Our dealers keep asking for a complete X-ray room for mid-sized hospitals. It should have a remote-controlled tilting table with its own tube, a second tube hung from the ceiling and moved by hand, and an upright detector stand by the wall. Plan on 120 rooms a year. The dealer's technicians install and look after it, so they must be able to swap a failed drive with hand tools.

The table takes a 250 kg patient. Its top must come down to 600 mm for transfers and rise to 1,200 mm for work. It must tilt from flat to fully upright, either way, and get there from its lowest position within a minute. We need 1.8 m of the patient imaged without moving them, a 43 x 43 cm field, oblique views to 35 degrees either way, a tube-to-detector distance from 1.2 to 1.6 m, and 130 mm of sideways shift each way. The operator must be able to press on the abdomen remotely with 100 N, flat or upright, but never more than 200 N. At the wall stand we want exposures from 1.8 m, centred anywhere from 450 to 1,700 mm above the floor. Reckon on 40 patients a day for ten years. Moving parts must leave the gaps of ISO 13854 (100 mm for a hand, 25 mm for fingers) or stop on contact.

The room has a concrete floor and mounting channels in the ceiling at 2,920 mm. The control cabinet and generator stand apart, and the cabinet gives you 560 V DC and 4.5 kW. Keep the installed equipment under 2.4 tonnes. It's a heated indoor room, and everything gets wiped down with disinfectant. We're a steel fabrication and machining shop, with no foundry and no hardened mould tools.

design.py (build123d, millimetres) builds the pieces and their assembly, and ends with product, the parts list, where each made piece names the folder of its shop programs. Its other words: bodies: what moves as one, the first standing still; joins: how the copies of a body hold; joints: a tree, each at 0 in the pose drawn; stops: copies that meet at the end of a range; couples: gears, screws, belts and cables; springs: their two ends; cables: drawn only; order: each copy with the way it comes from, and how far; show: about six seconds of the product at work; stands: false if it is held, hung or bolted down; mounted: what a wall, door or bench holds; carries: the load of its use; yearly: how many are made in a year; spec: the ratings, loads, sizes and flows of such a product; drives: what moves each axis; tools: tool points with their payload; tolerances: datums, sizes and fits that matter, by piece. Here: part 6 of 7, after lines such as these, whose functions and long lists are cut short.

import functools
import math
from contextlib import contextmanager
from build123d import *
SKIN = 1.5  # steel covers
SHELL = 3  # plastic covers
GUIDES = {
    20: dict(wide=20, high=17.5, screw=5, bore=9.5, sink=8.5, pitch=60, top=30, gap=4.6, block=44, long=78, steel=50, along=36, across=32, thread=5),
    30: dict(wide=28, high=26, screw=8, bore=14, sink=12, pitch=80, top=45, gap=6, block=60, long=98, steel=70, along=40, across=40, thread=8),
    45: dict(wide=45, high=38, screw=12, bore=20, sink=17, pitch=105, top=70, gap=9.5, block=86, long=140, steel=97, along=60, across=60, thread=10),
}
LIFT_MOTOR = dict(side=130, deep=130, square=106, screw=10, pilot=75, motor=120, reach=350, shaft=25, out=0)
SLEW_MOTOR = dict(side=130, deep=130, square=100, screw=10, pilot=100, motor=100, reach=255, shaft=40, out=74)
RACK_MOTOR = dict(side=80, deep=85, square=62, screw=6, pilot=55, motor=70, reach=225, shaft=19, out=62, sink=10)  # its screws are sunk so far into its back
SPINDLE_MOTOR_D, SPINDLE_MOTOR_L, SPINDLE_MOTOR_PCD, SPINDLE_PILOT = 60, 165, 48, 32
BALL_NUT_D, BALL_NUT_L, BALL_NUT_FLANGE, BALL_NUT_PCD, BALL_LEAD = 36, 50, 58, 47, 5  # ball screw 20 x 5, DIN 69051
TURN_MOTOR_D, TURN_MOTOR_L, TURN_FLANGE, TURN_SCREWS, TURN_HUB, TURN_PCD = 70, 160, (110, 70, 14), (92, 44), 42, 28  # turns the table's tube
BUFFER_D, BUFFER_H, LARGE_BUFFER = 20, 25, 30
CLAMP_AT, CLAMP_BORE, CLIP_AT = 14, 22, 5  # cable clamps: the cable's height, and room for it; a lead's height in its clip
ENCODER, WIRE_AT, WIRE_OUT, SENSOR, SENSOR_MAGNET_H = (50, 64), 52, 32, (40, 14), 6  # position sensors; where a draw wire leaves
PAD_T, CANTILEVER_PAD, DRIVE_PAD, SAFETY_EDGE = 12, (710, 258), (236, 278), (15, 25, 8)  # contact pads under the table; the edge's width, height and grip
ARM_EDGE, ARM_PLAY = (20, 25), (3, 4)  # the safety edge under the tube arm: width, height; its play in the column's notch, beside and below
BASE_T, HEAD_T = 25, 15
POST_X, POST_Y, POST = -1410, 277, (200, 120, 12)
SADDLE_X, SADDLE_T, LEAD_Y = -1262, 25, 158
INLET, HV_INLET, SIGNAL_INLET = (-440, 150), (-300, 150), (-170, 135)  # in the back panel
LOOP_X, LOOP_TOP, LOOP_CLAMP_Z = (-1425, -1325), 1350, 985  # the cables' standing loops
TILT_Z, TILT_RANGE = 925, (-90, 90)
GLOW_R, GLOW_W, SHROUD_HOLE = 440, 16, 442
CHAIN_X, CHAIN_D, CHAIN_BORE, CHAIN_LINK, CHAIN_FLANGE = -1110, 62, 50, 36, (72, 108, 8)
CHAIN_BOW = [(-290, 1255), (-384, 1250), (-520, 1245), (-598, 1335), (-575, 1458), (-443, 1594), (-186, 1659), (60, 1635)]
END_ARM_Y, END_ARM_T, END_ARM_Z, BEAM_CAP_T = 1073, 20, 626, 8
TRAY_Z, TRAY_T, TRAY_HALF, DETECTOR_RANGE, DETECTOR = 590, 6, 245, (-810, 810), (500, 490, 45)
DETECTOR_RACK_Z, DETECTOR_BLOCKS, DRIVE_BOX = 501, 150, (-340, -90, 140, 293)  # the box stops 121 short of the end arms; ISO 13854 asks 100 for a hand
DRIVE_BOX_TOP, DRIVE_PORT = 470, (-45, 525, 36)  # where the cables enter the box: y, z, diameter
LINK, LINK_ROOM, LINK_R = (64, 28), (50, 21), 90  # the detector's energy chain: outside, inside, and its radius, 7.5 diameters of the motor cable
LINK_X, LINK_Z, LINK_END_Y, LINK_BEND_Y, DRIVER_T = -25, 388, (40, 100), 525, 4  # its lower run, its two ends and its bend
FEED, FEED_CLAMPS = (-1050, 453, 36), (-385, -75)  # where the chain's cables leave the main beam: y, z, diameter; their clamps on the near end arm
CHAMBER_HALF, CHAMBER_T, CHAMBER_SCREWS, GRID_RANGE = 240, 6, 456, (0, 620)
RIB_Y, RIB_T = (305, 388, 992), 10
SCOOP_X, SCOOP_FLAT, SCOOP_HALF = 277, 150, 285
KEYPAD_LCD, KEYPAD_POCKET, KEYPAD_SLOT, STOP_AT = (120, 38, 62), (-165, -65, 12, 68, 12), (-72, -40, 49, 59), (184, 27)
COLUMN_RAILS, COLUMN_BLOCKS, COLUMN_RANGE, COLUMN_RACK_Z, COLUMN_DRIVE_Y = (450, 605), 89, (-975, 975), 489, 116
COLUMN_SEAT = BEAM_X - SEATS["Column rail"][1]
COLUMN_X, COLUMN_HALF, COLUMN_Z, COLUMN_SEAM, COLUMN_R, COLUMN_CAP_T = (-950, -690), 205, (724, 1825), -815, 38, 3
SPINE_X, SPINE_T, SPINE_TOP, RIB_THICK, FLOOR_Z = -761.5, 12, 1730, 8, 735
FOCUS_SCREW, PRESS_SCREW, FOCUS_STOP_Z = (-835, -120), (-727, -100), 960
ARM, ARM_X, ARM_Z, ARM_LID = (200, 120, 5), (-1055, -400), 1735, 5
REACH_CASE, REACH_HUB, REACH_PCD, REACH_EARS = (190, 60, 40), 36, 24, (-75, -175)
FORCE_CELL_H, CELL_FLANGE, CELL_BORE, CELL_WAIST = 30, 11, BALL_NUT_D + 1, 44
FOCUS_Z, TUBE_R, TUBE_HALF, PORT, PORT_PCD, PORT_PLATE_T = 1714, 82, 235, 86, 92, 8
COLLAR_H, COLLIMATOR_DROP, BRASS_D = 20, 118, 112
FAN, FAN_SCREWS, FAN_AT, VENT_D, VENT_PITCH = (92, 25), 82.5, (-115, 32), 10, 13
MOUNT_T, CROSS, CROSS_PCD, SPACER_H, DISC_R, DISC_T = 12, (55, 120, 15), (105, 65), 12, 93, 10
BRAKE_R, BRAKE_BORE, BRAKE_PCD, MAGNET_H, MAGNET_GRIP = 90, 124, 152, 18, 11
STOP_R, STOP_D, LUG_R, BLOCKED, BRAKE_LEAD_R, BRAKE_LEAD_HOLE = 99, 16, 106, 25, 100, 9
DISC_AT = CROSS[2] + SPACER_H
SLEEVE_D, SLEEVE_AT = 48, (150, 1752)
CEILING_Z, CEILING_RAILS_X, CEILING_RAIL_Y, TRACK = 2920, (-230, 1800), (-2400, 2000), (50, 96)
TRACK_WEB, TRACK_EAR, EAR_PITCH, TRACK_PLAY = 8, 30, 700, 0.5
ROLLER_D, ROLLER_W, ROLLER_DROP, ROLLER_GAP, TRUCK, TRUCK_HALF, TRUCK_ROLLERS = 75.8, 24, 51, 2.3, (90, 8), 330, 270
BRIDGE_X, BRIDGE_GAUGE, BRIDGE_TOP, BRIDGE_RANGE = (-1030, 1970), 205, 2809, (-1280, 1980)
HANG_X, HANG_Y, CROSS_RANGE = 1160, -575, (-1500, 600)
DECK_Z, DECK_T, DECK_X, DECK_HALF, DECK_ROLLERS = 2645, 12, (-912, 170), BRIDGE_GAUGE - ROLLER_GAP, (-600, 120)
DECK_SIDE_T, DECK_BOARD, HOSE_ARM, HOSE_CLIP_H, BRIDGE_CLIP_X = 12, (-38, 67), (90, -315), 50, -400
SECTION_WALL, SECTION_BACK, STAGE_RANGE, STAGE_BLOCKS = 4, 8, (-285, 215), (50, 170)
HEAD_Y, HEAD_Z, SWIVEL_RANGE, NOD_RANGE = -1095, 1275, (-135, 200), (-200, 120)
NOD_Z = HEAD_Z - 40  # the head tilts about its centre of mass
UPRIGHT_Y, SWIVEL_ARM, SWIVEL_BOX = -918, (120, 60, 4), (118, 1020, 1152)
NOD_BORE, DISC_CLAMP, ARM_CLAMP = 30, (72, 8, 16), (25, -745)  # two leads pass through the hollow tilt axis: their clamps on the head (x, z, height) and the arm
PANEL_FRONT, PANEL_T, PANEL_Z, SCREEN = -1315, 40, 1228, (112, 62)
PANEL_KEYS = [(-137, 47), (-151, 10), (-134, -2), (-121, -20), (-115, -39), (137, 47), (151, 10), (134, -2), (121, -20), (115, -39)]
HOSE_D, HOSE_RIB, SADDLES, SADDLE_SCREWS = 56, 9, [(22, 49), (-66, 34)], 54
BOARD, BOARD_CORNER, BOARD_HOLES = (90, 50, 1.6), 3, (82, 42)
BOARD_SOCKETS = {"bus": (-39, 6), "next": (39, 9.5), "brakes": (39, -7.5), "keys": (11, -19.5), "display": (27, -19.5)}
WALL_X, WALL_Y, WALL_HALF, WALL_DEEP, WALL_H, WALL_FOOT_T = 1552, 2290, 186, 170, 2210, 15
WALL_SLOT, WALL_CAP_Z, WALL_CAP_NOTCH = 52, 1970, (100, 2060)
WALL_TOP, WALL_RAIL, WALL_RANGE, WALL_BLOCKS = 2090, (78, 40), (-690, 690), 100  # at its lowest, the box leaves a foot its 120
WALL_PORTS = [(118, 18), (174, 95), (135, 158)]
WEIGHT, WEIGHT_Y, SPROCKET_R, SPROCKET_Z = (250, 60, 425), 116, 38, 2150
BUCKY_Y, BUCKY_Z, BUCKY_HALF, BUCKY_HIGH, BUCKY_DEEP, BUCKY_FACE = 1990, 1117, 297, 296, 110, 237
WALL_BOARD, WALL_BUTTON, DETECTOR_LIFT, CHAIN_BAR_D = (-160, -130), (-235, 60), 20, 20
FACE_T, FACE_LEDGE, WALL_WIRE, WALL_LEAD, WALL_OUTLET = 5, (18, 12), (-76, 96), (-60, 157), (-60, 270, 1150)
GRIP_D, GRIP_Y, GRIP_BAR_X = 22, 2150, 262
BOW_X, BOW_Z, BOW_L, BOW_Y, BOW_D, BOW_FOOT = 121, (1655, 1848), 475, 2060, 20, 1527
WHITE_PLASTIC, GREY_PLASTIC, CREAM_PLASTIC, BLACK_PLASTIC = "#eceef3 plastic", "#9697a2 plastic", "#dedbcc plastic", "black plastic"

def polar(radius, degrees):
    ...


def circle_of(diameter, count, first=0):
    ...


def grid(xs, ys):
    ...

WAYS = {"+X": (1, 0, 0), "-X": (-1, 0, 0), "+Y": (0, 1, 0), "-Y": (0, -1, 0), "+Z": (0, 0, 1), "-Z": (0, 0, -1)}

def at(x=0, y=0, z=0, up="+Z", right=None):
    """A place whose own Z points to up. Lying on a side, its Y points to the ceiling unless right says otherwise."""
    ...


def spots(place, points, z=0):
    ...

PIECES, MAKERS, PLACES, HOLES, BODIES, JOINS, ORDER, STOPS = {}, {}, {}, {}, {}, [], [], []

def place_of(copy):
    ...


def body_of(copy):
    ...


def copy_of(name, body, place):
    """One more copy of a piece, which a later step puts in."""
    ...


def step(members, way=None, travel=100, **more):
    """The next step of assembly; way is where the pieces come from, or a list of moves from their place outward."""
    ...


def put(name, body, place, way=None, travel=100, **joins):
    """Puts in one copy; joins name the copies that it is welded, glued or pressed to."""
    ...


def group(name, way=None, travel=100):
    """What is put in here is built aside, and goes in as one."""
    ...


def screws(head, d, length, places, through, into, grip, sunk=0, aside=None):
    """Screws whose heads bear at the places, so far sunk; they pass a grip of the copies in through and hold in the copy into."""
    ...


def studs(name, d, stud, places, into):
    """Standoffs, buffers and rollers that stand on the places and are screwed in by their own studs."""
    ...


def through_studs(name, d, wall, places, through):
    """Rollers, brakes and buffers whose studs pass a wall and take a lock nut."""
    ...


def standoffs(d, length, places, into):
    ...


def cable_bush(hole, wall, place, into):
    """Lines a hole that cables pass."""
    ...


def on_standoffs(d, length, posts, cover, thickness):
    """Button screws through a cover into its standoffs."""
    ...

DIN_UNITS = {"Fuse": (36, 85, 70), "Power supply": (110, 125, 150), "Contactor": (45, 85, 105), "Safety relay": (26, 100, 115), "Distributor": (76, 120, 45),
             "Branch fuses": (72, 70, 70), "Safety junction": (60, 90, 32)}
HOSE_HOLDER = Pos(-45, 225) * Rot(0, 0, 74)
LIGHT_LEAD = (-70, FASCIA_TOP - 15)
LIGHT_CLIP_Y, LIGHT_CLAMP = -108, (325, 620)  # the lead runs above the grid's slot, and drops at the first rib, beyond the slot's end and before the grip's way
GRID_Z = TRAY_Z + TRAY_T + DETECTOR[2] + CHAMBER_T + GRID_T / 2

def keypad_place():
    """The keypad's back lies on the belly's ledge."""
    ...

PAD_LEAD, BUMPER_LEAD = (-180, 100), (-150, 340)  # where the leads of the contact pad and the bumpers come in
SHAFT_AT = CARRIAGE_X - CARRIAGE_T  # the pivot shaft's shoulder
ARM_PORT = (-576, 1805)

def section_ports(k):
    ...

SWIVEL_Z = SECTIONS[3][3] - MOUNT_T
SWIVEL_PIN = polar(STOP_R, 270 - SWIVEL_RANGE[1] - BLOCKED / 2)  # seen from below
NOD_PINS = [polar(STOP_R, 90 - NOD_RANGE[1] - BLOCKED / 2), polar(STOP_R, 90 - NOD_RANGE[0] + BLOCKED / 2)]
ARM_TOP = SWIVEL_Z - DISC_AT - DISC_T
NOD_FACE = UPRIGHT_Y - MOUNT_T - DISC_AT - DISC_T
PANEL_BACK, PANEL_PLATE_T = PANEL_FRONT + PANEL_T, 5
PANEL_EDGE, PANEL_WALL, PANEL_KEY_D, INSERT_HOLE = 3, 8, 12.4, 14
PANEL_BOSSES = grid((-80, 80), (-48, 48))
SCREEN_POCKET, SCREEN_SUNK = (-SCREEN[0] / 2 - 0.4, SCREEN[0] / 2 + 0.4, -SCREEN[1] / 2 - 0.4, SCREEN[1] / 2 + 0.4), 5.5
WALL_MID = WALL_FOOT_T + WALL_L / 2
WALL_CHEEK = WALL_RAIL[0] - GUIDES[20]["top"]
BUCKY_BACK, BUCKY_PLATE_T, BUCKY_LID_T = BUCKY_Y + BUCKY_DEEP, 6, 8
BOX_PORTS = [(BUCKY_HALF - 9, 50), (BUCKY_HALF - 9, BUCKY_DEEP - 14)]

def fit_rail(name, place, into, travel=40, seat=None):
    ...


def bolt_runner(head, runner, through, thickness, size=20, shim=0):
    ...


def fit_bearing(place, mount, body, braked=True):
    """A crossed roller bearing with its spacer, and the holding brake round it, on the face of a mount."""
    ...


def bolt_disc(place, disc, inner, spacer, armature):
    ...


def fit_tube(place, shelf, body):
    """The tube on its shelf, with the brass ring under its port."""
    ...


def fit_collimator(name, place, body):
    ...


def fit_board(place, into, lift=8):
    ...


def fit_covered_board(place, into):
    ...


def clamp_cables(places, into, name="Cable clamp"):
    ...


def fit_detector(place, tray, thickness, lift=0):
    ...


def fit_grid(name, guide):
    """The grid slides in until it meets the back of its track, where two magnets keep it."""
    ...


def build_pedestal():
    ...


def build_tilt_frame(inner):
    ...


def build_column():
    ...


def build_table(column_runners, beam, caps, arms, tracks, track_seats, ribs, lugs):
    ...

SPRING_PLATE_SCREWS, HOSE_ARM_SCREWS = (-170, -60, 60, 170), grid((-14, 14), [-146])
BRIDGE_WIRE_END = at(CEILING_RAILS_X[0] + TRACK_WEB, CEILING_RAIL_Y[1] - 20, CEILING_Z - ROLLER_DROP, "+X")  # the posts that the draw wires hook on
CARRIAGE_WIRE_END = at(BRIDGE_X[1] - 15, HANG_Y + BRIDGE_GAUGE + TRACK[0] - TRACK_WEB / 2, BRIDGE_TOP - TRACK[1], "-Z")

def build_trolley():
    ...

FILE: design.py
def build_ceiling_head(inner_section):
    face = at(HANG_X, HANG_Y, SWIVEL_Z, "-Z")
    swivel = face * Rot(0, 0, 270)
    with group("swivel plate", "-Z", 60):
        mount = put("Swivel plate", "stage 3", face * Pos(0, 0, -MOUNT_T))
        put("Stop pin", "stage 3", face * Pos(*SWIVEL_PIN), "-Z", 50, weld=mount)
        studs("Rope terminal", 8, 10, [at(HANG_X, HANG_Y + y, SWIVEL_Z + MOUNT_T) for y in (-10, 10)], mount)
        cable_bush(BRAKE_LEAD_HOLE, MOUNT_T, at(HANG_X + BRAKE_LEAD_R - 3, HANG_Y, SWIVEL_Z + MOUNT_T), mount)
    screws("Flat", 6, 25, [at(HANG_X + x, HANG_Y + y, SWIVEL_Z, "-Z") for x, y in section_ports(3)], mount, inner_section, MOUNT_T)
    bearing = fit_bearing(swivel, mount, "swivel")
    face = at(HANG_X, UPRIGHT_Y - MOUNT_T, NOD_Z, "-Y")
    with group("swivel arm", "-Z", 40):
        arm = put("Swivel arm", "swivel", at(HANG_X, HANG_Y + 60, ARM_TOP - SWIVEL_ARM[1] / 2, "-Y"))
        disc = put("Brake disc", "swivel", swivel * Pos(0, 0, DISC_AT), "+Z", weld=arm)
        upright = put("Upright", "swivel", face * Pos(0, 0, -MOUNT_T), "-Y", weld=arm)
        for x in (-48, 40):
            put("Arm gusset", "swivel", at(HANG_X + x, UPRIGHT_Y, ARM_TOP, "+X"), "+Z", 150, weld=[arm, upright])
        for pin in NOD_PINS:
            put("Stop pin", "swivel", face * Pos(*pin), "-Y", 50, weld=upright)
    bolt_disc(swivel, disc, *bearing)
    cable_bush(NOD_BORE, MOUNT_T, at(HANG_X, UPRIGHT_Y, NOD_Z, "+Y"), upright)
    clamp_cables([at(HANG_X + ARM_CLAMP[0], ARM_CLAMP[1], ARM_TOP, right="+Y")], arm)
    reach = ARM_TOP - SWIVEL_ARM[1] - SWIVEL_BOX[1] - SHELL
    posts = standoffs(4, reach, [at(HANG_X + x, HANG_Y - 80, ARM_TOP - SWIVEL_ARM[1], "-Z") for x in (-35, 35)], arm)
    stalk = SWIVEL_Z - SWIVEL_BOX[1] - SHELL - SENSOR[1] - 2 - SENSOR_MAGNET_H
    studs("Sensor magnet", 5, 7, [swivel * Pos(0, 0, stalk)], *standoffs(5, stalk, [swivel], mount))
    with group("swivel box", "-Z", 150):
        box = put("Swivel box", "swivel", at(HANG_X, HANG_Y, SWIVEL_BOX[2], "-Z"))
        put("Swivel sensor", "swivel", at(HANG_X, HANG_Y, SWIVEL_BOX[1] + SHELL), "+Z", 150, glue=box)
    on_standoffs(4, reach, posts, box, SHELL)

    axis, focus = face * Rot(0, 0, 90), at(HANG_X, HEAD_Y, HEAD_Z)
    bearing = fit_bearing(axis, upright, "head")
    panel_at = at(HANG_X, PANEL_BACK, PANEL_Z, "-Y")
    with group("ceiling cradle", "-Y", 40):
        disc = put("Brake disc", "head", axis * Pos(0, 0, DISC_AT))
        shelf = put("Tube shelf", "head", focus * Pos(0, 0, -PORT - PORT_PLATE_T), "-Y", weld=disc)
        for x in (-41, 49):
            put("Shelf gusset", "head", at(HANG_X + x, NOD_FACE, HEAD_Z - PORT, "-X"), "+Z", 150, weld=[disc, shelf])
        back = put("Panel back", "head", panel_at * Pos(0, 0, -PANEL_PLATE_T), "-Y", weld=shelf)
    bolt_disc(axis, disc, *bearing)
    post, = standoffs(5, DISC_CLAMP[2], [at(HANG_X + DISC_CLAMP[0], NOD_FACE, NOD_Z + DISC_CLAMP[1], "-Y")], disc)
    clamp_cables([place_of(post) * Pos(0, 0, DISC_CLAMP[2])], post)
    cable_bush(20, PANEL_PLATE_T, panel_at * Pos(-60, 25), back)
    studs("Tilt sensor", 5, 5, [at(HANG_X + 115, PANEL_BACK + PANEL_PLATE_T, PANEL_Z + 10, "+Y")], back)
    fit_board(panel_at * Pos(15, 0), back)
    with group("control panel", "-Y", 60):
        panel = put("Control panel", "head", panel_at)
        put("Touch screen", "head", panel_at * Pos(0, 0, PANEL_T - SCREEN_SUNK), "-Y", 20, glue=panel)
        step([copy_of("Panel button", "head", place) for place in spots(panel_at, PANEL_KEYS, PANEL_T)], "-Y", 30)
        step([copy_of("Button nut", "head", place) for place in spots(panel_at, PANEL_KEYS, PANEL_T - PANEL_WALL - 3)], "+Y", 45)
        inserts = [put("Insert", "head", place, "+Y", 15, press=panel) for place in spots(panel_at, PANEL_BOSSES)]  # melted in with a hot tip, not pressed cold
    for insert in inserts:
        screws("Cap", 5, 12, [place_of(insert) * Rot(0, 180, 0) * Pos(0, 0, PANEL_PLATE_T)], back, insert, PANEL_PLATE_T)
    tube = fit_tube(focus, shelf, "head")
    fit_collimator("Ceiling collimator", focus * Pos(0, 0, -COLLIMATOR_DROP), "head")
    top = HEAD_Z + TUBE_R + 2
    with group("hose loop", "+Z", 60):
        bracket = put("Hose bracket", "head", at(HANG_X, HEAD_Y + 26, top, "+X"))
        for x, z in SADDLES:
            foot = at(HANG_X + x, HEAD_Y + 26, top + z, "+Y")
            screws("Button", 4, 10, spots(foot * Rot(180, 0, 0), circle_of(SADDLE_SCREWS, 2), 3), bracket, put("Cable saddle", "head", foot, "+Y", 30), 3)
        hose = put("Hose loop", "head", at(HANG_X, HEAD_Y + 57, HEAD_Z, "-Y"), "+Y", 40)
        screws("Button", 4, 12, spots(place_of(hose) * HOSE_HOLDER, [(-22, 0), (2, 0)], 34), bracket, hose, 3)
    screws("Button", 5, 12, [at(HANG_X + x, HEAD_Y + 2, top + 3) for x in (-25, 25)], bracket, tube, 3)


def build_ceiling():
    middle, axis_z, room = sum(CEILING_RAIL_Y) / 2, CEILING_Z - ROLLER_DROP, (ROLLER_D + LARGE_BUFFER) / 2
    rails = [put("Ceiling rail", "frame", at(x, middle, CEILING_Z, up), "-Z") for x, up in zip(CEILING_RAILS_X, ("-Y", "+Y"))]
    bridge_rollers = []
    with group("bridge", "-Y", 2300):
        beams = [put("Bridge rail", "bridge", at(sum(BRIDGE_X) / 2, HANG_Y + s * (BRIDGE_GAUGE + TRACK[0]), BRIDGE_TOP, up), "+Z" if s > 0 else None) for s, up in ((-1, "+X"), (1, "-X"))]
        for x, s, up, out in zip(CEILING_RAILS_X, (1, -1), ("-Y", "+Y"), ("-X", "+X")):
            face = x + s * (TRACK[0] + ROLLER_GAP)
            truck = put("Truck", "bridge", at(face, HANG_Y, BRIDGE_TOP, up), "+Z")
            for beam, side in zip(beams, (-1, 1)):
                screws("Cap", 8, 20, [at(face + s * along, HANG_Y + side * (BRIDGE_GAUGE + 22), BRIDGE_TOP + TRUCK[1]) for along in (32, 72)], truck, beam, TRUCK[1])
            bridge_rollers.append(through_studs("Track roller", 12, TRUCK[1], [at(face, HANG_Y + y, axis_z, out) for y in (-TRUCK_ROLLERS, TRUCK_ROLLERS)], truck))
            through_studs("Track brake", 8, TRUCK[1], [at(face, HANG_Y, axis_z, out)], truck)
            if s > 0:
                studs("Wire encoder", 8, 8, [at(face + 52, HANG_Y + 130, BRIDGE_TOP + TRUCK[1], right="+Y")], truck)
        place = at(BRIDGE_CLIP_X, HANG_Y - BRIDGE_GAUGE - 22 - HOSE_ARM_SCREWS[0][1], BRIDGE_TOP + 8, "-Z", "-X")
        with group("arm on the bridge", "+Z", 100):
            arm = put("Hose arm", "bridge", place)
            studs("Hose clip", 8, 8, [place * Pos(0, HOSE_ARM[1], 8)], arm)
        screws("Cap", 8, 20, [spot * Rot(180, 0, 0) for spot in spots(place, HOSE_ARM_SCREWS)], arm, beams[0], 8)
        with group("trolley", "+X", 1800):
            inner, rollers, buffers = build_trolley()
        for beam, s, up, pair in zip(beams, (-1, 1), ("+Y", "-Y"), rollers):
            ends = HANG_X + DECK_ROLLERS[0] + CROSS_RANGE[0] - room, HANG_X + DECK_ROLLERS[1] + CROSS_RANGE[1] + room
            pads = through_studs("Large buffer", 12, TRACK_WEB, [at(x, HANG_Y + s * (BRIDGE_GAUGE + TRACK[0] - TRACK_WEB), BRIDGE_TOP - ROLLER_DROP, up) for x in ends], beam)
        STOPS.extend({"joint": "ceiling carriage", "at": end, "between": [roller, pad]} for end, roller, pad in zip(CROSS_RANGE, pair, pads))
        standoffs(5, 30, [CARRIAGE_WIRE_END], beams[1])
    for rail, x, s, up, pair in zip(rails, CEILING_RAILS_X, (1, -1), ("+X", "-X"), bridge_rollers):
        ends = HANG_Y - TRUCK_ROLLERS + BRIDGE_RANGE[0] - room, HANG_Y + TRUCK_ROLLERS + BRIDGE_RANGE[1] + room
        pads = through_studs("Large buffer", 12, TRACK_WEB, [at(x + TRACK_WEB * s, y, axis_z, up) for y in ends], rail)
    STOPS.extend({"joint": "ceiling bridge", "at": end, "between": [roller, pad]} for end, roller, pad in zip(BRIDGE_RANGE, pair, pads))
    standoffs(5, 105, [BRIDGE_WIRE_END], rails[0])
    STOPS.extend({"joint": "telescope", "at": end, "between": list(pair)} for end, pair in zip(reversed(STAGE_RANGE), buffers[1]))
    build_ceiling_head(inner)


def build_detector_box():
    back = put("Box back", "wall carriage", at(WALL_X, BUCKY_BACK + BUCKY_PLATE_T, BUCKY_Z, "-Y"))
    inside, rear = at(WALL_X, BUCKY_BACK, BUCKY_Z, "-Y"), at(WALL_X, BUCKY_BACK + BUCKY_PLATE_T, BUCKY_Z, "+Y")
    runners, cheeks = [], []
    for s, up in ((-1, "+X"), (1, "-X")):
        with group(f"wall cheek {s}", "+Y", 60):
            cheeks.append(cheek := put("Wall cheek", "wall carriage", at(WALL_X + s * (WALL_CHEEK - 5) - 5, WALL_Y, WALL_MID, "+X")))
            on_rail = lambda z: at(WALL_X + s * WALL_RAIL[0], WALL_Y + WALL_RAIL[1], WALL_MID + z, up, "+Z")
            for z in (-WALL_BLOCKS, WALL_BLOCKS):
                runners.append(put("Runner 20", "wall carriage", on_rail(z), (s, 0, 0), 30))
                bolt_runner("Cap", runners[-1], cheek, 10)
            bolt_runner("Cap", put("Wall brake", "wall carriage", on_rail(0), (s, 0, 0), 30), cheek, 10)
        screws("Flat", 5, 16, [inside * Pos(s * (WALL_CHEEK - 5), WALL_MID - BUCKY_Z + z) for z in (-50, 65, 180)], back, cheek, BUCKY_PLATE_T)
    bar = put("Chain bar", "wall carriage", at(WALL_X + 10 - WALL_CHEEK, WALL_Y + WALL_RAIL[1], WALL_MID + 42, "+X"), "+Y")
    for cheek, s, up in zip(cheeks, (-1, 1), ("-X", "+X")):
        screws("Flat", 6, 25, [at(WALL_X + s * WALL_CHEEK, WALL_Y + WALL_RAIL[1], WALL_MID + 42, up)], cheek, bar, 10)
    studs("Chain anchor", 8, 12, [at(WALL_X, WALL_Y + WALL_RAIL[1], WALL_MID + 42 + CHAIN_BAR_D / 2)], bar)
    with group("grips", "-Z", 650):
        bars = []
        for s, up, flip in ((1, "+X", "-Y"), (-1, "-X", "+Y")):
            bars.append(put("Grip bar", "wall carriage", at(WALL_X + s * (GRIP_BAR_X + 5) - 5, GRIP_Y, BUCKY_Z, "+X"), up if bars else None))
            put("Grip", "wall carriage", at(WALL_X, GRIP_Y, BUCKY_Z, flip), up, weld=bars[-1])
        tie = put("Grip tie", "wall carriage", at(WALL_X, GRIP_Y, BUCKY_Z - 279, "+X"), "+X", 720, weld=bars)
        for s, up in ((1, "+X"), (-1, "-X")):
            put("Rod cap", "wall carriage", at(WALL_X + s * 350, GRIP_Y, BUCKY_Z - 279, up), up, 25, press=tie)
    for grip_bar, s in zip(bars, (1, -1)):
        screws("Flat", 5, 16, spots(inside, grid([s * (GRIP_BAR_X + 5)], (-200, 200))), back, grip_bar, BUCKY_PLATE_T)
    for x in (-58, 58):
        cable_bush(20, BUCKY_PLATE_T, inside * Pos(WALL_BOARD[0] + x, WALL_BOARD[1]), back)
    put("Panel button", "wall carriage", rear * Pos(-WALL_BUTTON[0], WALL_BUTTON[1]), "+Y", 30)  # releases the brakes
    put("Button nut", "wall carriage", inside * Pos(*WALL_BUTTON), "-Y", 30)
    grid_guide = fit_detector(inside, back, BUCKY_PLATE_T, DETECTOR_LIFT)
    fit_covered_board(rear * Pos(-WALL_BOARD[0], WALL_BOARD[1]) * Rot(0, 0, 180), back)
    with group("box front", "-Y", 130):
        face = put("Box face", "wall carriage", at(WALL_X, BUCKY_Y + FACE_T, BUCKY_Z, "-Y"))
        sides = [put("Box side", "wall carriage", at(WALL_X, BUCKY_Y, BUCKY_Z, up, right), "+Y", 30, glue=face) for up, right in (("+Z", "+X"), ("-Z", "-X"))]
        ledge_y = BUCKY_Y + FACE_T + FACE_LEDGE[0] / 2
        ledges = [put("Face ledge", "wall carriage", at(WALL_X, ledge_y, BUCKY_Z + e * (BUCKY_HIGH - FACE_LEDGE[1] / 2), "+X"), "+Y", 30, glue=face) for e in (1, -1)]
        with group("box lid", "+Z", 30):
            lid = put("Box lid", "wall carriage", at(WALL_X, BUCKY_Y, BUCKY_Z + BUCKY_HIGH))
            with group("bow", "+Z", 30):
                foot = put("Bow foot", "wall carriage", at(WALL_X + BOW_X, BOW_Y + 10, BUCKY_Z + BUCKY_HIGH + BUCKY_LID_T, "-Y"))
                post = put("Bow post", "wall carriage", at(WALL_X + BOW_X, BOW_Y, BOW_FOOT), "+Z", weld=foot)
                put("Bow", "wall carriage", at(WALL_X + BOW_X - 12.5, BOW_Y, sum(BOW_Z) / 2, "-Y"), "-X", weld=post)
            screws("Cap", 8, 25, [at(WALL_X + BOW_X + x, BOW_Y, BUCKY_Z + BUCKY_HIGH, "-Z") for x in (0, 110)], lid, foot, BUCKY_LID_T)
        floor = put("Box floor", "wall carriage", at(WALL_X, BUCKY_Y, BUCKY_Z - BUCKY_HIGH - BUCKY_LID_T), "-Z", 30)
        for cap, ledge, e, up in zip((lid, floor), ledges, (1, -1), ("+Z", "-Z")):
            screws("Flat", 4, 16, [at(WALL_X + x, ledge_y, BUCKY_Z + e * (BUCKY_HIGH + BUCKY_LID_T), up) for x in (-190, -75, 75, 190)], cap, ledge, BUCKY_LID_T)
            for side, s in zip(sides, (1, -1)):
                screws("Flat", 5, 20, [at(WALL_X + s * x, BUCKY_Y + y, BUCKY_Z + e * (BUCKY_HIGH + BUCKY_LID_T), up) for x, y in BOX_PORTS], cap, side, BUCKY_LID_T)
    for cap, e in ((lid, 1), (floor, -1)):
        screws("Button", 4, 16, spots(rear, grid((-220, 0, 220), [e * (BUCKY_HIGH + BUCKY_LID_T / 2)])), back, cap, BUCKY_PLATE_T)
    fit_grid("Wall grid", grid_guide)
    return runners


def build_wall_stand():
    origin, room = at(WALL_X, WALL_Y), WALL_RANGE[1] + WALL_BLOCKS + GUIDES[20]["long"] / 2 + BUFFER_D / 2
    columns, pads = [], []
    with group("wall stand", "-Y"):
        foot = put("Wall foot", "frame", origin)
        low_block = put("Strip block", "frame", at(WALL_X, WALL_Y + 20, WALL_FOOT_T, "-Y"), "+Z", weld=foot)
        for s, up, right, inward in ((1, "+Z", "+X", "-X"), (-1, "-Z", "-X", "+X")):
            on_rail = lambda z: at(WALL_X + s * WALL_RAIL[0], WALL_Y + WALL_RAIL[1], WALL_MID + z, inward, "+Z")
            with group(f"wall column {s}", "+Z", 60):
                columns.append(put("Wall column", "frame", at(WALL_X, WALL_Y, WALL_MID, up, right)))
                fit_rail("Wall rail", on_rail(0), columns[-1])
                pads += studs("Buffer", 5, 7, [on_rail(-room)], columns[-1])
            screws("Flat", 8, 35, [at(WALL_X + s * x, WALL_Y + y, 0, "-Z") for x, y in WALL_PORTS], foot, columns[-1], WALL_FOOT_T)
        with group("detector box", "+Z", 1300):
            runners = build_detector_box()
        tops = [studs("Buffer", 5, 7, [at(WALL_X + s * WALL_RAIL[0], WALL_Y + WALL_RAIL[1], WALL_MID + room, up, "+Z")], column)[0] for s, up, column in zip((1, -1), ("-X", "+X"), columns)]
        with group("counterweight", "+Z", 1300):
            weight = put("Counterweight", "weight", at(WALL_X, WALL_Y + WEIGHT_Y, WALL_MID))
            for s, up in ((1, "+Z"), (-1, "-Z")):
                place = at(WALL_X, WALL_Y + WEIGHT_Y, WALL_MID + s * WEIGHT[2] / 2, up)
                guide = put("Weight guide", "weight", place, up, 20)
                for spot in spots(place, [(-90, 0), (90, 0)], 10):
                    screws("Cap", 6, 25, [spot * Pos(0, 0, 3)], [put("Wide washer", "weight", spot, up, 10), guide], weight, 13)
                if s > 0:
                    standoffs(5, 16, [place * Pos(WALL_WIRE[0], WALL_WIRE[1] - WEIGHT_Y, 10)], guide)  # the draw wire hooks on here
            studs("Chain anchor", 8, 12, [at(WALL_X, WALL_Y + WEIGHT_Y, WALL_MID + WEIGHT[2] / 2)], weight)
        with group("wall head", "+Z", 60):
            head = put("Wall head", "frame", origin * Pos(0, 0, WALL_TOP))
            high_block = put("Strip block", "frame", at(WALL_X, WALL_Y + 20, WALL_TOP - 30, "-Y"), "-Z", weld=head)
            middle = WALL_Y + (WALL_RAIL[1] + WEIGHT_Y) / 2
            post = put("Sprocket post", "frame", at(WALL_X - 24, middle, WALL_TOP + 12, "+X"), "+Z", weld=head)
            studs("Idler sprocket", 10, 10, [at(WALL_X - 14, middle, SPROCKET_Z, "+X")], post)
            studs("Wire encoder", 8, 8, [at(WALL_X + WALL_WIRE[0] + WIRE_AT, WALL_Y + WALL_WIRE[1], WALL_TOP + 13 + WIRE_OUT, "-X", "-Z")], post)
        for column, s in zip(columns, (1, -1)):
            screws("Cap", 8, 30, [at(WALL_X + s * x, WALL_Y + y, WALL_TOP + 12) for x, y in WALL_PORTS], head, column, 12)
        strip = put("Wall strip", "frame", at(WALL_X, WALL_Y + 8, 0, "-Y"), [(0, -12, 0), (0, 0, 2200)])
        for z, block_copy in ((WALL_FOOT_T + 15, low_block), (WALL_TOP - 15, high_block)):
            screws("Button", 4, 8, [at(WALL_X + x, WALL_Y + 8 - SKIN, z, "-Y") for x in (-18, 18)], strip, block_copy, SKIN)
        back = put("Wall back", "frame", at(WALL_X, WALL_Y + WALL_DEEP, 0, "+Y"), "+Y")
        for column, s in zip(columns, (1, -1)):
            screws("Button", 4, 6, [at(WALL_X + s * 118, WALL_Y + WALL_DEEP + SKIN, WALL_MID + z, "+Y") for z in (-880, 0, 880)], back, column, SKIN)
        cable_bush(20, SKIN, at(WALL_X + WALL_OUTLET[0], WALL_Y + WALL_DEEP + SKIN, WALL_OUTLET[2] + 50, "+Y"), back)
        reach = WALL_H - SHELL - WALL_TOP - 12
        posts = standoffs(5, reach, [at(WALL_X + x, WALL_Y + 90, WALL_TOP + 12) for x in (-110, 110)], head)
        on_standoffs(5, reach, posts, put("Wall cap", "frame", origin * Pos(0, 0, WALL_CAP_Z), "+Z", 260), SHELL)
    STOPS.extend([{"joint": "wall carriage", "at": WALL_RANGE[0], "between": [runners[2], pads[0]]}, {"joint": "wall carriage", "at": WALL_RANGE[1], "between": [runners[3], tops[0]]}])


table_frame = build_tilt_frame(build_pedestal())
with group("column", "-Y", 1600):
    column_runners = build_column()
build_table(column_runners, *table_frame)
build_ceiling()
build_wall_stand()


# ---------------------------------------------------------------- cables, hoses and ropes

def first(name, body):
    return next(copy for copy in BODIES[body] if copy.rpartition("-")[0] == name)


def socket(copy, point, way, out=0):
    """Where a cable leaves a copy: so far out from one of its own points, the way given."""
    way = Vector(WAYS.get(way, way) if isinstance(way, str) else way).normalized()
    return {"body": body_of(copy), "at": (place_of(copy) * Pos(*point)).position + way * out, "way": way}


def stations_of(route):
    """A route holds sockets, and points on the body last named."""
    stations, body = [], None
    for item in route:
        if isinstance(item, str):
            body = item
        else:
            stations.append(dict(item) if isinstance(item, dict) else {"body": body, "at": Vector(item)})
            body = stations[-1]["body"]
    return stations


def hanging(*route):
    """Points that a hose passes in one sweep."""
    stations = stations_of(route)
    for k, station in enumerate(stations):
        near = stations[max(k - 1, 0):k + 2]
        station["along"] = station.get("held") or sum(((b["at"] - a["at"]) / (b["at"] - a["at"]).length ** 2 for a, b in zip(near, near[1:])), Vector()).normalized()
    return stations


def cable(d, finish, *route):
    """Runs straight from point to point and rounds each corner; it leaves and meets its sockets square."""
    stations = stations_of(route)
    for end, beside in ((0, 1), (-1, -2)):
        socket_end = stations[end]
        if "way" in socket_end:
            socket_end["along"] = socket_end["way"] * (-1 if end else 1)
            if (stations[beside]["at"] - socket_end["at"]).length > 12 * d:
                stations.insert(end or 1, {"body": socket_end["body"], "at": socket_end["at"] + socket_end["way"] * 3.2 * d})
    through, last = [], len(stations) - 1
    for k, station in enumerate(stations):
        legs = [station["at"] - stations[k - 1]["at"] if k else None, stations[k + 1]["at"] - station["at"] if k < last else None]
        if "along" in station or not 0 < k < last:
            passes = [(station["at"], station.get("along") or legs[k == 0].normalized())]
        else:
            shares = [0.9 if j in (0, last) else 0.48 for j in (k - 1, k + 1)]
            reach = min(5 * d, *(leg.length * share for leg, share in zip(legs, shares)))
            passes = [(station["at"] + leg.normalized() * reach * side, leg.normalized()) for leg, side in zip(legs, (-1, 1))]
        through += [[station["body"], [round(v, 1) for v in point], [round(v, 3) for v in way]] for point, way in passes]
    return {"d": d, "finish": finish, "through": through}


def plug(motor, body, way, end=False):
    sizes = {"Lift motor": LIFT_MOTOR, "Slew motor": SLEW_MOTOR, "Rack motor": RACK_MOTOR}[motor]
    return socket(first(motor, body), (sizes["reach"] - (0 if end else 10), 0, sizes["deep"] / 2), way, 0 if end else 0.38 * sizes["motor"])


def spindle_plug(motor, way):
    return socket(motor, (0, 0, SPINDLE_MOTOR_L - 12), way, SPINDLE_MOTOR_D / 2 - 6)


def hose_clip(body):
    return {"body": body, "at": (place_of(first("Hose clip", body)) * Pos(0, 0, HOSE_CLIP_H)).position, "held": Vector(1, 0, 0)}


def earth(body, way):
    return socket(first("Earth stud", body), (0, 0, 7), way, 6)


def terminal(name, across, end, number=1):
    (high, deep), copy = DIN_UNITS[name][1:], f"{name}-{number}"
    return socket(copy, (across, end * (high / 2 - 9), deep - 12), Plane(place_of(copy)).z_dir)


def before(end, out, **moved):
    """The point before a terminal on the post, so far from the post; moved gives it another x or z."""
    return moved.get("x", end["at"].X), -POST_Y - POST[1] - out, moved.get("z", end["at"].Z)


def jumper(d, finish, start, end, out):
    return cable(d, finish, start, before(start, out), before(end, out), end)


def draw_wire(number, body, end):
    return cable(1, ROPE, body_of(f"Wire encoder-{number}"), tuple((place_of(f"Wire encoder-{number}") * Pos(WIRE_OUT, 0, WIRE_AT)).position), body, tuple(end))


def encoder_plug(number, side=0):
    """On the face opposite the wire."""
    return socket(f"Wire encoder-{number}", (-ENCODER[0] / 2, side, 20), -Plane(place_of(f"Wire encoder-{number}")).x_dir)


def brake(body, way):
    return socket(first("Ring brake", body), (0, 0, MAGNET_H / 2), way, BRAKE_R)


def rail_brake_lead(body, k, way):
    return socket([copy for copy in BODIES[body] if copy.startswith(("Track brake", "Wall brake"))][k], (0, 0, 28 if body == "wall carriage" else 20), way, 22 if body == "wall carriage" else 20)


def board_plug(body, name, way=None, aside=(0, 0)):
    board, (x, y) = first("Node board", body), BOARD_SOCKETS[name]
    return socket(board, (x + aside[0], y + aside[1], BOARD[2]), way or Plane(place_of(board)).z_dir)


def tube_socket(body, x, out=132):
    """A high-voltage socket; or, on the housing itself, that of the stator, the thermal switch and the earth."""
    tube = first("X-ray tube", body)
    way = (place_of(tube) * Pos(0, *polar(1, 30))).position - place_of(tube).position
    return socket(tube, (x, 0, 0), way, out)


def chamber_plug(body, y):
    return socket(first("Exposure chamber", body), (-CHAMBER_HALF, y, CHAMBER_T / 2), "-X")

def about(x, y, z, *points):
    return [(x + a, y + b, z + c) for a, b, c in points]


def on_keypad(*points):
    return [tuple((keypad_place() * Pos(*point)).position) for point in points]


BLACK_CABLE, ORANGE_CABLE, GREY_CABLE, WHITE_CABLE, HOSE, ROPE = "black rubber", "#d9772b plastic", "#8c8e96 plastic", WHITE_PLASTIC, "#b9bac4 plastic", "stainless steel"
EARTH_WIRE, FOCUS_MOTOR, PRESS_MOTOR, SHIFT_MOTORS = "#8fb43a plastic", "Spindle motor-1", "Compressor motor-1", ("Spindle motor-2", "Spindle motor-3")
DATA_CABLE, SAFETY_CABLE = "#3f8f6a plastic", "yellow plastic"
# Beyond its bow, 2.6 m of the chain hang in a loop behind the column; full travel, focal distance and angle together draw its ends 2.3 m apart
CHAIN = hanging("tilt", (CHAIN_X, -240, CHAIN_BOW[0][1]), *[(CHAIN_X, y, z) for y, z in CHAIN_BOW], (CHAIN_X, 280, 1530), (CHAIN_X, 385, 1330), (CHAIN_X, 400, 1010), (-1090, 590, 830), (-1070, 780, 1010),
                "mast", (-1050, 720, 1400), (-1035, 480, 1540), (-1020, 200, 1530), (-1005, 45, 1600), (-1000, 0, ARM_Z))
SLEEVE = hanging("mast", (ARM_PORT[0], -70, ARM_PORT[1]), (ARM_PORT[0], -125, ARM_PORT[1] - 5), (-580, -165, 1730), (-545, -200, 1650), (-470, -215, 1630), (-450, -190, 1700),
                 (-500, -175, 1770), (-465, -160, 1825), "tube", (-390, -SLEEVE_AT[0], SLEEVE_AT[1]), (-290, -SLEEVE_AT[0], SLEEVE_AT[1]))


def standing_loop(side, x):
    return ["frame", (LOOP_X[0] + x, 45 * side, 240), (LOOP_X[0] + x, 45 * side, LOOP_TOP - x), "lift", (LOOP_X[1] - x, LEAD_Y * side, LOOP_TOP - x), (LOOP_X[1] - x, LEAD_Y * side, LOOP_CLAMP_Z + 50)]


def through_ring(side, x, y):
    """Out through a slot, through the slewing ring, and up the yoke to a clamp."""
    return [(LOOP_X[1] - x, LEAD_Y * side, TILT_Z + x), (-1215, LEAD_Y * side, TILT_Z + x), (-1205, 18 * side, TILT_Z + x), "tilt", (-1096, 18 * side, TILT_Z + x), (-1096, y + x, 1060), (-1096, y + x, 1172)]


def to_beam(across, y):
    """From the distributor down the yoke and along the cantilever into the main beam."""
    return [terminal("Distributor", across, 1), (-1096 + across, -235, 1031), (-1096 + across, -235, 1120), (-1096 + across, -90, 1120), (-1096 + across, -90, 700), (-1096, y, 560), (-1096, y, 340), (-480, y, 340)]


def from_junction(across):
    """From the safety junction over the yoke's rim and down inside it."""
    x = -1096 - across
    return [terminal("Safety junction", across, 1), (x, 200, 1016), (x, 200, 1110), (x, 100, 1110), (x, 100, 700)]


def from_pedestal(side, x, y):
    """Up the lift's loop, through the slewing ring, down the yoke and along the cantilever into the main beam."""
    return [*standing_loop(side, x), *through_ring(side, x, y)[:-2], (-1096, y, 560), (-1096, y, 325), (-480, y, 325)]


def chain_run(across):
    """Through the detector's energy chain, so far off its middle."""
    station = lambda body, y, z, way: {"body": body, "at": Vector(LINK_X + across, y, z), "along": Vector(0, *way)}
    bend = [station("tilt" if turn < 90 else "detector", LINK_BEND_Y + a, LINK_Z + LINK_R + b, polar(1, turn)) for turn in range(0, 181, 45) for a, b in [polar(LINK_R, turn - 90)]]
    return [station("tilt", LINK_END_Y[1], LINK_Z, (1, 0)), *bend, station("detector", LINK_END_Y[1], LINK_Z + 2 * LINK_R, (-1, 0))]


def to_detector(y, across, a, b):
    """Along the main beam, round the near end of the drive's way, through the energy chain and into the drive box; a and b place the cable in its bundle."""
    x, along, z, top = LINK_X + across, CLAMP_AT - END_ARM_Y + a, FEED[1] + b, LINK_Z + 2 * LINK_R
    return [(-480, y, z), (-480 + a, FEED[0] + a, z), (FEED_CLAMPS[0], along, z), (x, along, z), (x, -940, LINK_Z), *chain_run(across),
            (x, LINK_END_Y[0] - 25, top), (x, DRIVE_PORT[0] + a, DRIVE_PORT[1] + b), (-160 + a, DRIVE_PORT[0] + a, DRIVE_PORT[1] + b), (-160 + a, 100 + a, DRIVE_PORT[1] + b)]


def pedestal_cables():
    inlet, flank = lambda z: socket("Inlet-1", (0, z, -18), "+X"), -POST_Y - POST[1] - 10
    yield cable(32, HOSE, socket("Inlet-1", (0, 0, 14), "-X"), *hanging("frame", (-1775, -485, 115), (-1750, -605, 30), (-1680, -730, 17), (-1627, -860, 17), (-1600, -1000, 17), (-1595, -1150, 17)))
    yield cable(16, GREY_CABLE, socket("Signal inlet-1", (0, 0, 14), "-X"), (-1760, *SIGNAL_INLET), (-1780, SIGNAL_INLET[0], 20))
    yield cable(12, ORANGE_CABLE, inlet(20), (-1500, -545, 300), before(terminal("Fuse", 0, -1), 148), terminal("Fuse", 0, -1))
    yield jumper(12, ORANGE_CABLE, terminal("Fuse", -8, 1), terminal("Contactor", -14, -1), 230)
    yield jumper(10, BLACK_CABLE, terminal("Fuse", 8, 1), terminal("Power supply", 8, -1), 200)
    yield jumper(10, BLACK_CABLE, terminal("Power supply", 8, 1), terminal("Branch fuses", 8, -1), 195)
    yield jumper(10, BLACK_CABLE, terminal("Branch fuses", 2, 1), terminal("Contactor", 2, -1), 150)
    yield jumper(6, BLACK_CABLE, terminal("Branch fuses", -28, 1), terminal("Safety relay", -8, 1), 250)
    for d, finish, across in ((12, ORANGE_CABLE, -14), (10, BLACK_CABLE, 2)):
        yield jumper(d, finish, terminal("Contactor", across, 1), terminal("Contactor", across, -1, 2), 150)
    for number, across in ((1, 8), (2, 0)):  # coil and mirror contact
        yield jumper(5, BLACK_CABLE, terminal("Safety relay", across, -1), terminal("Contactor", 17, 1, number), 190 - 30 * number)
    yield cable(6, EARTH_WIRE, inlet(-20), (-1540, INLET[0], 130), (-1470, flank, 330), earth("frame", "-X"))
    yield cable(6, EARTH_WIRE, earth("frame", "+X"), (-1296, flank, 330), (-1296, flank, 140), (-1296, -45, 140), (LOOP_X[0] + 13, -45, 140), *standing_loop(-1, 13), (LOOP_X[1] - 13, -LEAD_Y, 900), earth("lift", "+X"))
    yield cable(6, EARTH_WIRE, earth("lift", "+Z"), (LOOP_X[1] - 45, -LEAD_Y, TILT_Z + 13), *through_ring(-1, 13, -45), (-1145, -175, 1150), (-1145, -160, 860), earth("tilt", "-X"))
    down = lambda start, out, z: [start, before(start, out), before(start, out, x=-1296, z=start["at"].Z - 90), before(start, out, x=-1296, z=z)]
    yield cable(4, BLACK_CABLE, *down(terminal("Branch fuses", 28, 1), 100, 170), (-1296, -45, 170), (LOOP_X[0] - 13, -45, 170), *standing_loop(-1, -13),
                (LOOP_X[1] + 13, -LEAD_Y, 950), (-1271, -LEAD_Y, 950), (-1271, -LEAD_Y, 1125), (-1271, -426, 1125), (-1271, -426, TILT_Z), (-1172, -426, TILT_Z), socket("Glow ring-1", (-GLOW_R - 1, 0, 0), "-X"))
    yield cable(12, ORANGE_CABLE, *down(terminal("Contactor", -14, 1, 2), 225, BASE_T + CLAMP_AT), (-1298, 450, BASE_T + CLAMP_AT), (-1578, 450, 120), plug("Lift motor", "frame", "+Y", True))
    yield cable(16, ORANGE_CABLE, *down(terminal("Contactor", 2, 1, 2), 195, 110), (-1296, -45, 110), (LOOP_X[0], -45, 110),
                *standing_loop(-1, 0), *through_ring(-1, 0, -45), (-1068, -260, 1160), (-1068, -260, 1031), terminal("Distributor", 28, 1))
    yield cable(7, SAFETY_CABLE, *down(terminal("Safety relay", 6, 1), 150, 195), (-1296, -45, 195), (LOOP_X[0] + 20, -45, 195), *standing_loop(-1, 20), *through_ring(-1, 20, 0)[:-2],
                (-1070, 70, 1010), (-1070, 70, 1130), (-1070, 220, 1130), (-1076, 220, 944), terminal("Safety junction", -20, -1))


def table_cables():
    yield cable(6, EARTH_WIRE, earth("tilt", "+X"), (-1040, -165, 860), (-1040, -200, 1150), (-1098, -170, 1190), (-1098, -170, 1255), *CHAIN[:-1], (-1070, 5, 1700), earth("mast", "-Z"))
    yield cable(12, ORANGE_CABLE, terminal("Distributor", -28, -1), (-1124, -250, 929), (-1135, -250, 1160), (-1091, 245, 1150), plug("Slew motor", "tilt", "-Z"))
    yield cable(CHAIN_D - 8, WHITE_CABLE, *CHAIN[len(CHAIN_BOW):])
    yield cable(SLEEVE_D, WHITE_CABLE, *SLEEVE)
    ends = (([(-230, -150, 1775), (-175, -150, 1815)], tube_socket("tube", -150)), ([(-230, -130, 1770), (-215, 140, 1815)], tube_socket("tube", 150)), ([(-200, -110, 1770)], tube_socket("tube", -75, TUBE_R)))
    for d, x, (over, end) in zip((16, 16, 10), (-15, 1, 14), ends):
        yield cable(d, GREY_CABLE, "frame", (-1780, HV_INLET[0] + x, 20), (-1760, HV_INLET[0] + x, HV_INLET[1]), (-1560, HV_INLET[0] + x, HV_INLET[1]), (-1545, -200 + x, 110), (LOOP_X[0] + x, -160, 70),
                    (LOOP_X[0] + x, 45, 70), *standing_loop(1, x), *through_ring(1, x, 30), (-1098, -130, 1172), (-1098, -160, 1255), *CHAIN, (-1000, 0, 1805), (ARM_PORT[0], 0, 1805), *SLEEVE, *over, end)
    to_arm = lambda across, y: [terminal("Distributor", across, -1), (-1096 + across, -262, 929), (-1096 + across, -262, 1130), (-1098, -170, 1180), (-1098, -170, 1255), *CHAIN, (-1000, y, 1805)]
    yield cable(12, ORANGE_CABLE, *to_arm(0, 0), (-860, 0, 1805), (-870, 10, 1500), (-886, 30, 755), (-900, 112, 755), "column", (-900, 112, 1325), (-815, 134, 1325), plug("Slew motor", "column", "+Z", True))
    slack = [(-518, -75, 1680), (-495, -15, 1672), (-440, -20, 1660), (-426, -80, 1645), (-400, -130, 1620)]  # a loop under the arm, for half a turn of the tube
    yield cable(14, WHITE_CABLE, *to_arm(28, 15), (ARM_PORT[0] + 14, 15, ARM_PORT[1] + 18), *hanging("mast", (ARM_PORT[0] + 14, -110, ARM_PORT[1] + 18), (-510, -140, 1800), (-500, -135, 1715), *slack,
                                                                                                    "tube", (-310, -110, 1590), (-215, -60, 1545)), socket("Table collimator-1", (-40, 121.5, -50), "-X"))
    turn_plug = lambda y: socket("Turn motor-1", (0, y, TURN_MOTOR_L), "+X")
    yield cable(8, BLACK_CABLE, *to_arm(14, -15), (ARM_PORT[0], -15, 1805), *SLEEVE, (-200, -110, 1745), (-135, -70, 1770), (-135, -15, 1770), (-135, -15, FOCUS_Z), turn_plug(-15))
    yield cable(3, BLACK_CABLE, turn_plug(15), (-165, 15, FOCUS_Z), (-165, 15, 1775), (-185, 120, 1775), (-185, 270, FOCUS_Z + FAN_AT[1]), socket("Fan-1", (-FAN[0] / 2, 0, FAN[1] / 2), "-X"))
    yield cable(8, ORANGE_CABLE, plug("Slew motor", "column", "-X"), (-928, 134, 910), (-928, -172, 830), (FOCUS_SCREW[0], -172, 830), (FOCUS_SCREW[0], -174, 582), spindle_plug(FOCUS_MOTOR, "-Y"))
    yield cable(8, BLACK_CABLE, spindle_plug(FOCUS_MOTOR, (1, -1, 0)), (-798, -160, 590), (-798, -160, 680), (-727, -160, 680), (-727, -160, 582), spindle_plug(PRESS_MOTOR, "-Y"))
    yield cable(12, ORANGE_CABLE, plug("Slew motor", "column", "+X"), (-722, 120, 910), (SPINE_X + CLAMP_AT, 48, 805), (SPINE_X + CLAMP_AT, 48, 655), "carriage", (-660, 60, 655), (SHAFT_AT - CLAMP_AT - 2, 100, 612),
                (SHAFT_AT - CLAMP_AT, 260, 612), (-642, 400, 612), (-642, 400, 537), plug("Rack motor", "carriage", "+Y", True))
    for k, (s, way) in enumerate(((-1, "-Z"), (1, "+Z"))):
        z = COLUMN_RAILS[k] + 44 * s
        yield cable(3, BLACK_CABLE, plug("Rack motor", "carriage", way), (-642, 331, z), (-610, 60, z), (COLUMN_SEAT - 30, 0, z), socket(f"Column brake-{k + 1}", (0, 0, 30), way, GUIDES[30]["block"] / 2))
    yield cable(6, BLACK_CABLE, spindle_plug(PRESS_MOTOR, (1, 1, 0)), (-696, -65, 590), (-712, 20, 740), (-725, 110, 860), (-725, 110, 1672), "compressor", (-712, 48, 1672), (-705, 18, 1550), (-675, 18, 1550),
                (-590, 18, 1510), socket("Reach actuator-1", (-REACH_CASE[0], 18, 20), "-X"))
    yield cable(5, WHITE_CABLE, socket("Reach actuator-1", (-110, -REACH_CASE[1] / 2, 15), "-Y"), (-435, -60, 1505), (-445, -60, 1430),
                *hanging("compressor", (-445, 25, 1420), (-415, 50, 1409), (-392, 50, 1390), (-415, 50, 1346), (-470, 50, 1322), (-509, 50, 1352), (-512, 35, 1400)), (-515, -62, 1420), (-600, -62, 1520),
                (-650, -16, 1520), (-706, -16, 1520), (-695, -40, 1470), (-695, -40, 1392), (-704, -54, 1400), socket("Force cell-1", (0, 0, FORCE_CELL_H - CELL_FLANGE / 2), (1, 2, 0), BALL_NUT_FLANGE / 2))
    yield cable(LINK[1], BLACK_PLASTIC, *chain_run(0))
    yield cable(12, ORANGE_CABLE, *to_beam(-28, -6), *to_detector(-6, -8, -4.5, 0), (-257, 110, 440), (-257, 110, 334), plug("Rack motor", "detector", "+Y"))
    yield cable(8, GREY_CABLE, *to_beam(-14, 8), *to_detector(8, 4, 6, 0), (-276, 120, 525), (-276, 120, 621), socket(first("Detector", "detector"), (-DETECTOR[0] / 2, 120, 25), "-X"))
    signal = lambda z: socket("Signal inlet-1", (0, z, -18), "+X")
    yield cable(7, DATA_CABLE, signal(20), (LOOP_X[0] - 21, SIGNAL_INLET[0], 155), (LOOP_X[0] - 21, -45, 155), *from_pedestal(-1, -21, -10), *to_detector(-10, 13, 2, 7), (-270, 112, 532), (-270, 112, 610),
                (-280, 80, 621), socket(first("Detector", "detector"), (-DETECTOR[0] / 2, 80, 25), "-X"))
    yield cable(5, GREY_CABLE, signal(0), (LOOP_X[0] + 22, SIGNAL_INLET[0], 125), (LOOP_X[0] + 22, 45, 125), *from_pedestal(1, 22, 12), *to_detector(12, -19, 3, -6.5), (-266, 128, 518), (-266, 128, 615),
                (-275, 150, GRID_Z - 5), chamber_plug("detector", 150))
    yield cable(4, SAFETY_CABLE, *from_junction(-20), (-1096, 0, 560), socket("Cantilever pad-1", (-1096 - place_of("Cantilever pad-1").position.X, 0, 0), "+Z"))
    yield cable(4, SAFETY_CABLE, *from_junction(0), (-1096, 2, 560), (-1096, 2, 355), (-480, 2, 355), *to_detector(2, 21, -2, -8.5), (*PAD_LEAD, 400), (*PAD_LEAD, DRIVE_BOX[3] - SKIN))
    (x, z), end = BUMPER_LEAD, DRIVE_BOX[2] + SKIN  # the two bumpers lie in series with the pad
    yield cable(4, SAFETY_CABLE, "detector", (PAD_LEAD[0] + 4, PAD_LEAD[1], DRIVE_BOX[3] - SKIN), (PAD_LEAD[0] + 4, PAD_LEAD[1], z - 20), (x - 2, PAD_LEAD[1], z), (x - 2, end, z))
    yield cable(4, SAFETY_CABLE, "detector", (x + 2, end, z), (x + 2, -end, z))
    yield cable(4, SAFETY_CABLE, *from_junction(-10)[:2], (-1075, 200, 1170), (-1075, -170, 1185), (-1098, -170, 1255), *CHAIN[:-1], (-985, 0, ARM_Z - ARM_EDGE[1] / 2),
                socket("Arm edge-1", (COLUMN_X[0], 0, ARM_EDGE[1] / 2), "-X"))
    to_stop = [*from_junction(20), (-1096, -22, 560), (-1096, -22, 355), (-480, -22, 355), (-480, -22, 500)]  # eight cores, which part in the main beam
    yield cable(6, SAFETY_CABLE, *to_stop, (-470, -1030, 602), (-392, -1030, 602), (-392, -1090, 600), (-392, -1098, 600), (-380, -1098, 520), (-125, -1110, 520), (-125, -1062, 520), (130, -1062, 480), (130, STOP_AT[0], 470),
                (285, STOP_AT[0], 478), socket("Stop button-1", (0, 0, -30), -Plane(keypad_place()).z_dir))
    yield cable(4, SAFETY_CABLE, *to_stop, (-470, 1030, 602), (-392, 1030, 602), (-392, 1090, 600), (-392, 1098, 600), (-380, 1100, 520), (-380, 1100, 320), socket("Safety edge-1", (5, sum(SAFETY_EDGE[1:]), 46), "+Z"))
    yield cable(3, BLACK_CABLE, plug("Rack motor", "detector", "+X"), (-200, 0, 334), (-262, 118, 500), (-262, 118, 606), (-295, 70, 612), socket("Grid ejector-1", (-45, 14, 16), "+Y"))
    for s, motor, across in zip((-1, 1), SHIFT_MOTORS, (0, 14)):
        yield cable(8, ORANGE_CABLE, *to_beam(across, 18 * s), (-480, 18 * s, 480), (-480, 1030 * s, 608), (-396, 1030 * s, 608), (-396, 1095 * s, 604), spindle_plug(motor, (0, -s, 0.8)))
    yield cable(6, GREY_CABLE, *to_beam(-7, -12), (-480, -12, 490), (-475, -1030, 600), (-399, -1030, 600), (-399, -1090, 600), (-399, -1098, 600), (-399, -1098, 510),
                (-125, -1115, 510), (-125, -1062, 510), (140, -1062, 470), (140, -154, 470), (280, -154, 480), *on_keypad((-154, 34, -45)), board_plug("tilt", "bus"))
    under = -Plane(keypad_place()).z_dir
    yield cable(2, GREY_CABLE, board_plug("tilt", "display"), *on_keypad((-88, 59.5, 4), (-72, 54, 4), (-46, 54, 4)), socket("Keypad display-1", (-46, -8, 0), under))
    yield cable(2, GREY_CABLE, board_plug("tilt", "keys"), *on_keypad((-104, 59.5, 3), (-90, 54, 2), (-62, 54, 2)), socket("Key foil-1", (-62, 54, 0), under))
    (x, z), y, high = LIGHT_CLAMP, RIB_T / 2 + CLAMP_AT - RIB_Y[0], LIGHT_LEAD[1]
    yield cable(3, BLACK_CABLE, socket("Console light-1", (LIGHT_LEAD[0], 0, 0), "-X"), (SCOOP_X - 10, *LIGHT_LEAD), (SCOOP_X - CLIP_AT, LIGHT_CLIP_Y + 15, high), (SCOOP_X - CLIP_AT, -SCOOP_FLAT - 20, high),
                (x, y, high), (x, y, z - 25), (295, y, 550), (285, -200, 495), *on_keypad((-146, 42, -25), (-146, 42, 2), (-95, 34, 2)), board_plug("tilt", "next"))


def through_nod(aside):
    """From the head's clamp along the tilt axis to the arm's. Tilting draws no length: it twists the 380 of torsion cable between the clamps, which is laid straight at mid-range, 160 degrees each way."""
    (x, z, high), (across, y), low = DISC_CLAMP, ARM_CLAMP, ARM_TOP + CLAMP_AT
    front = NOD_FACE - high - CLAMP_AT
    return ["head", (HANG_X + x + 45, front, NOD_Z + z + aside), (HANG_X, front, NOD_Z + z + aside), (HANG_X, UPRIGHT_Y - DISC_AT, NOD_Z + aside),
            "swivel", (HANG_X, y - 90, NOD_Z + aside), (HANG_X + across + aside, y - 45, low), (HANG_X + across + aside, y + 35, low)]
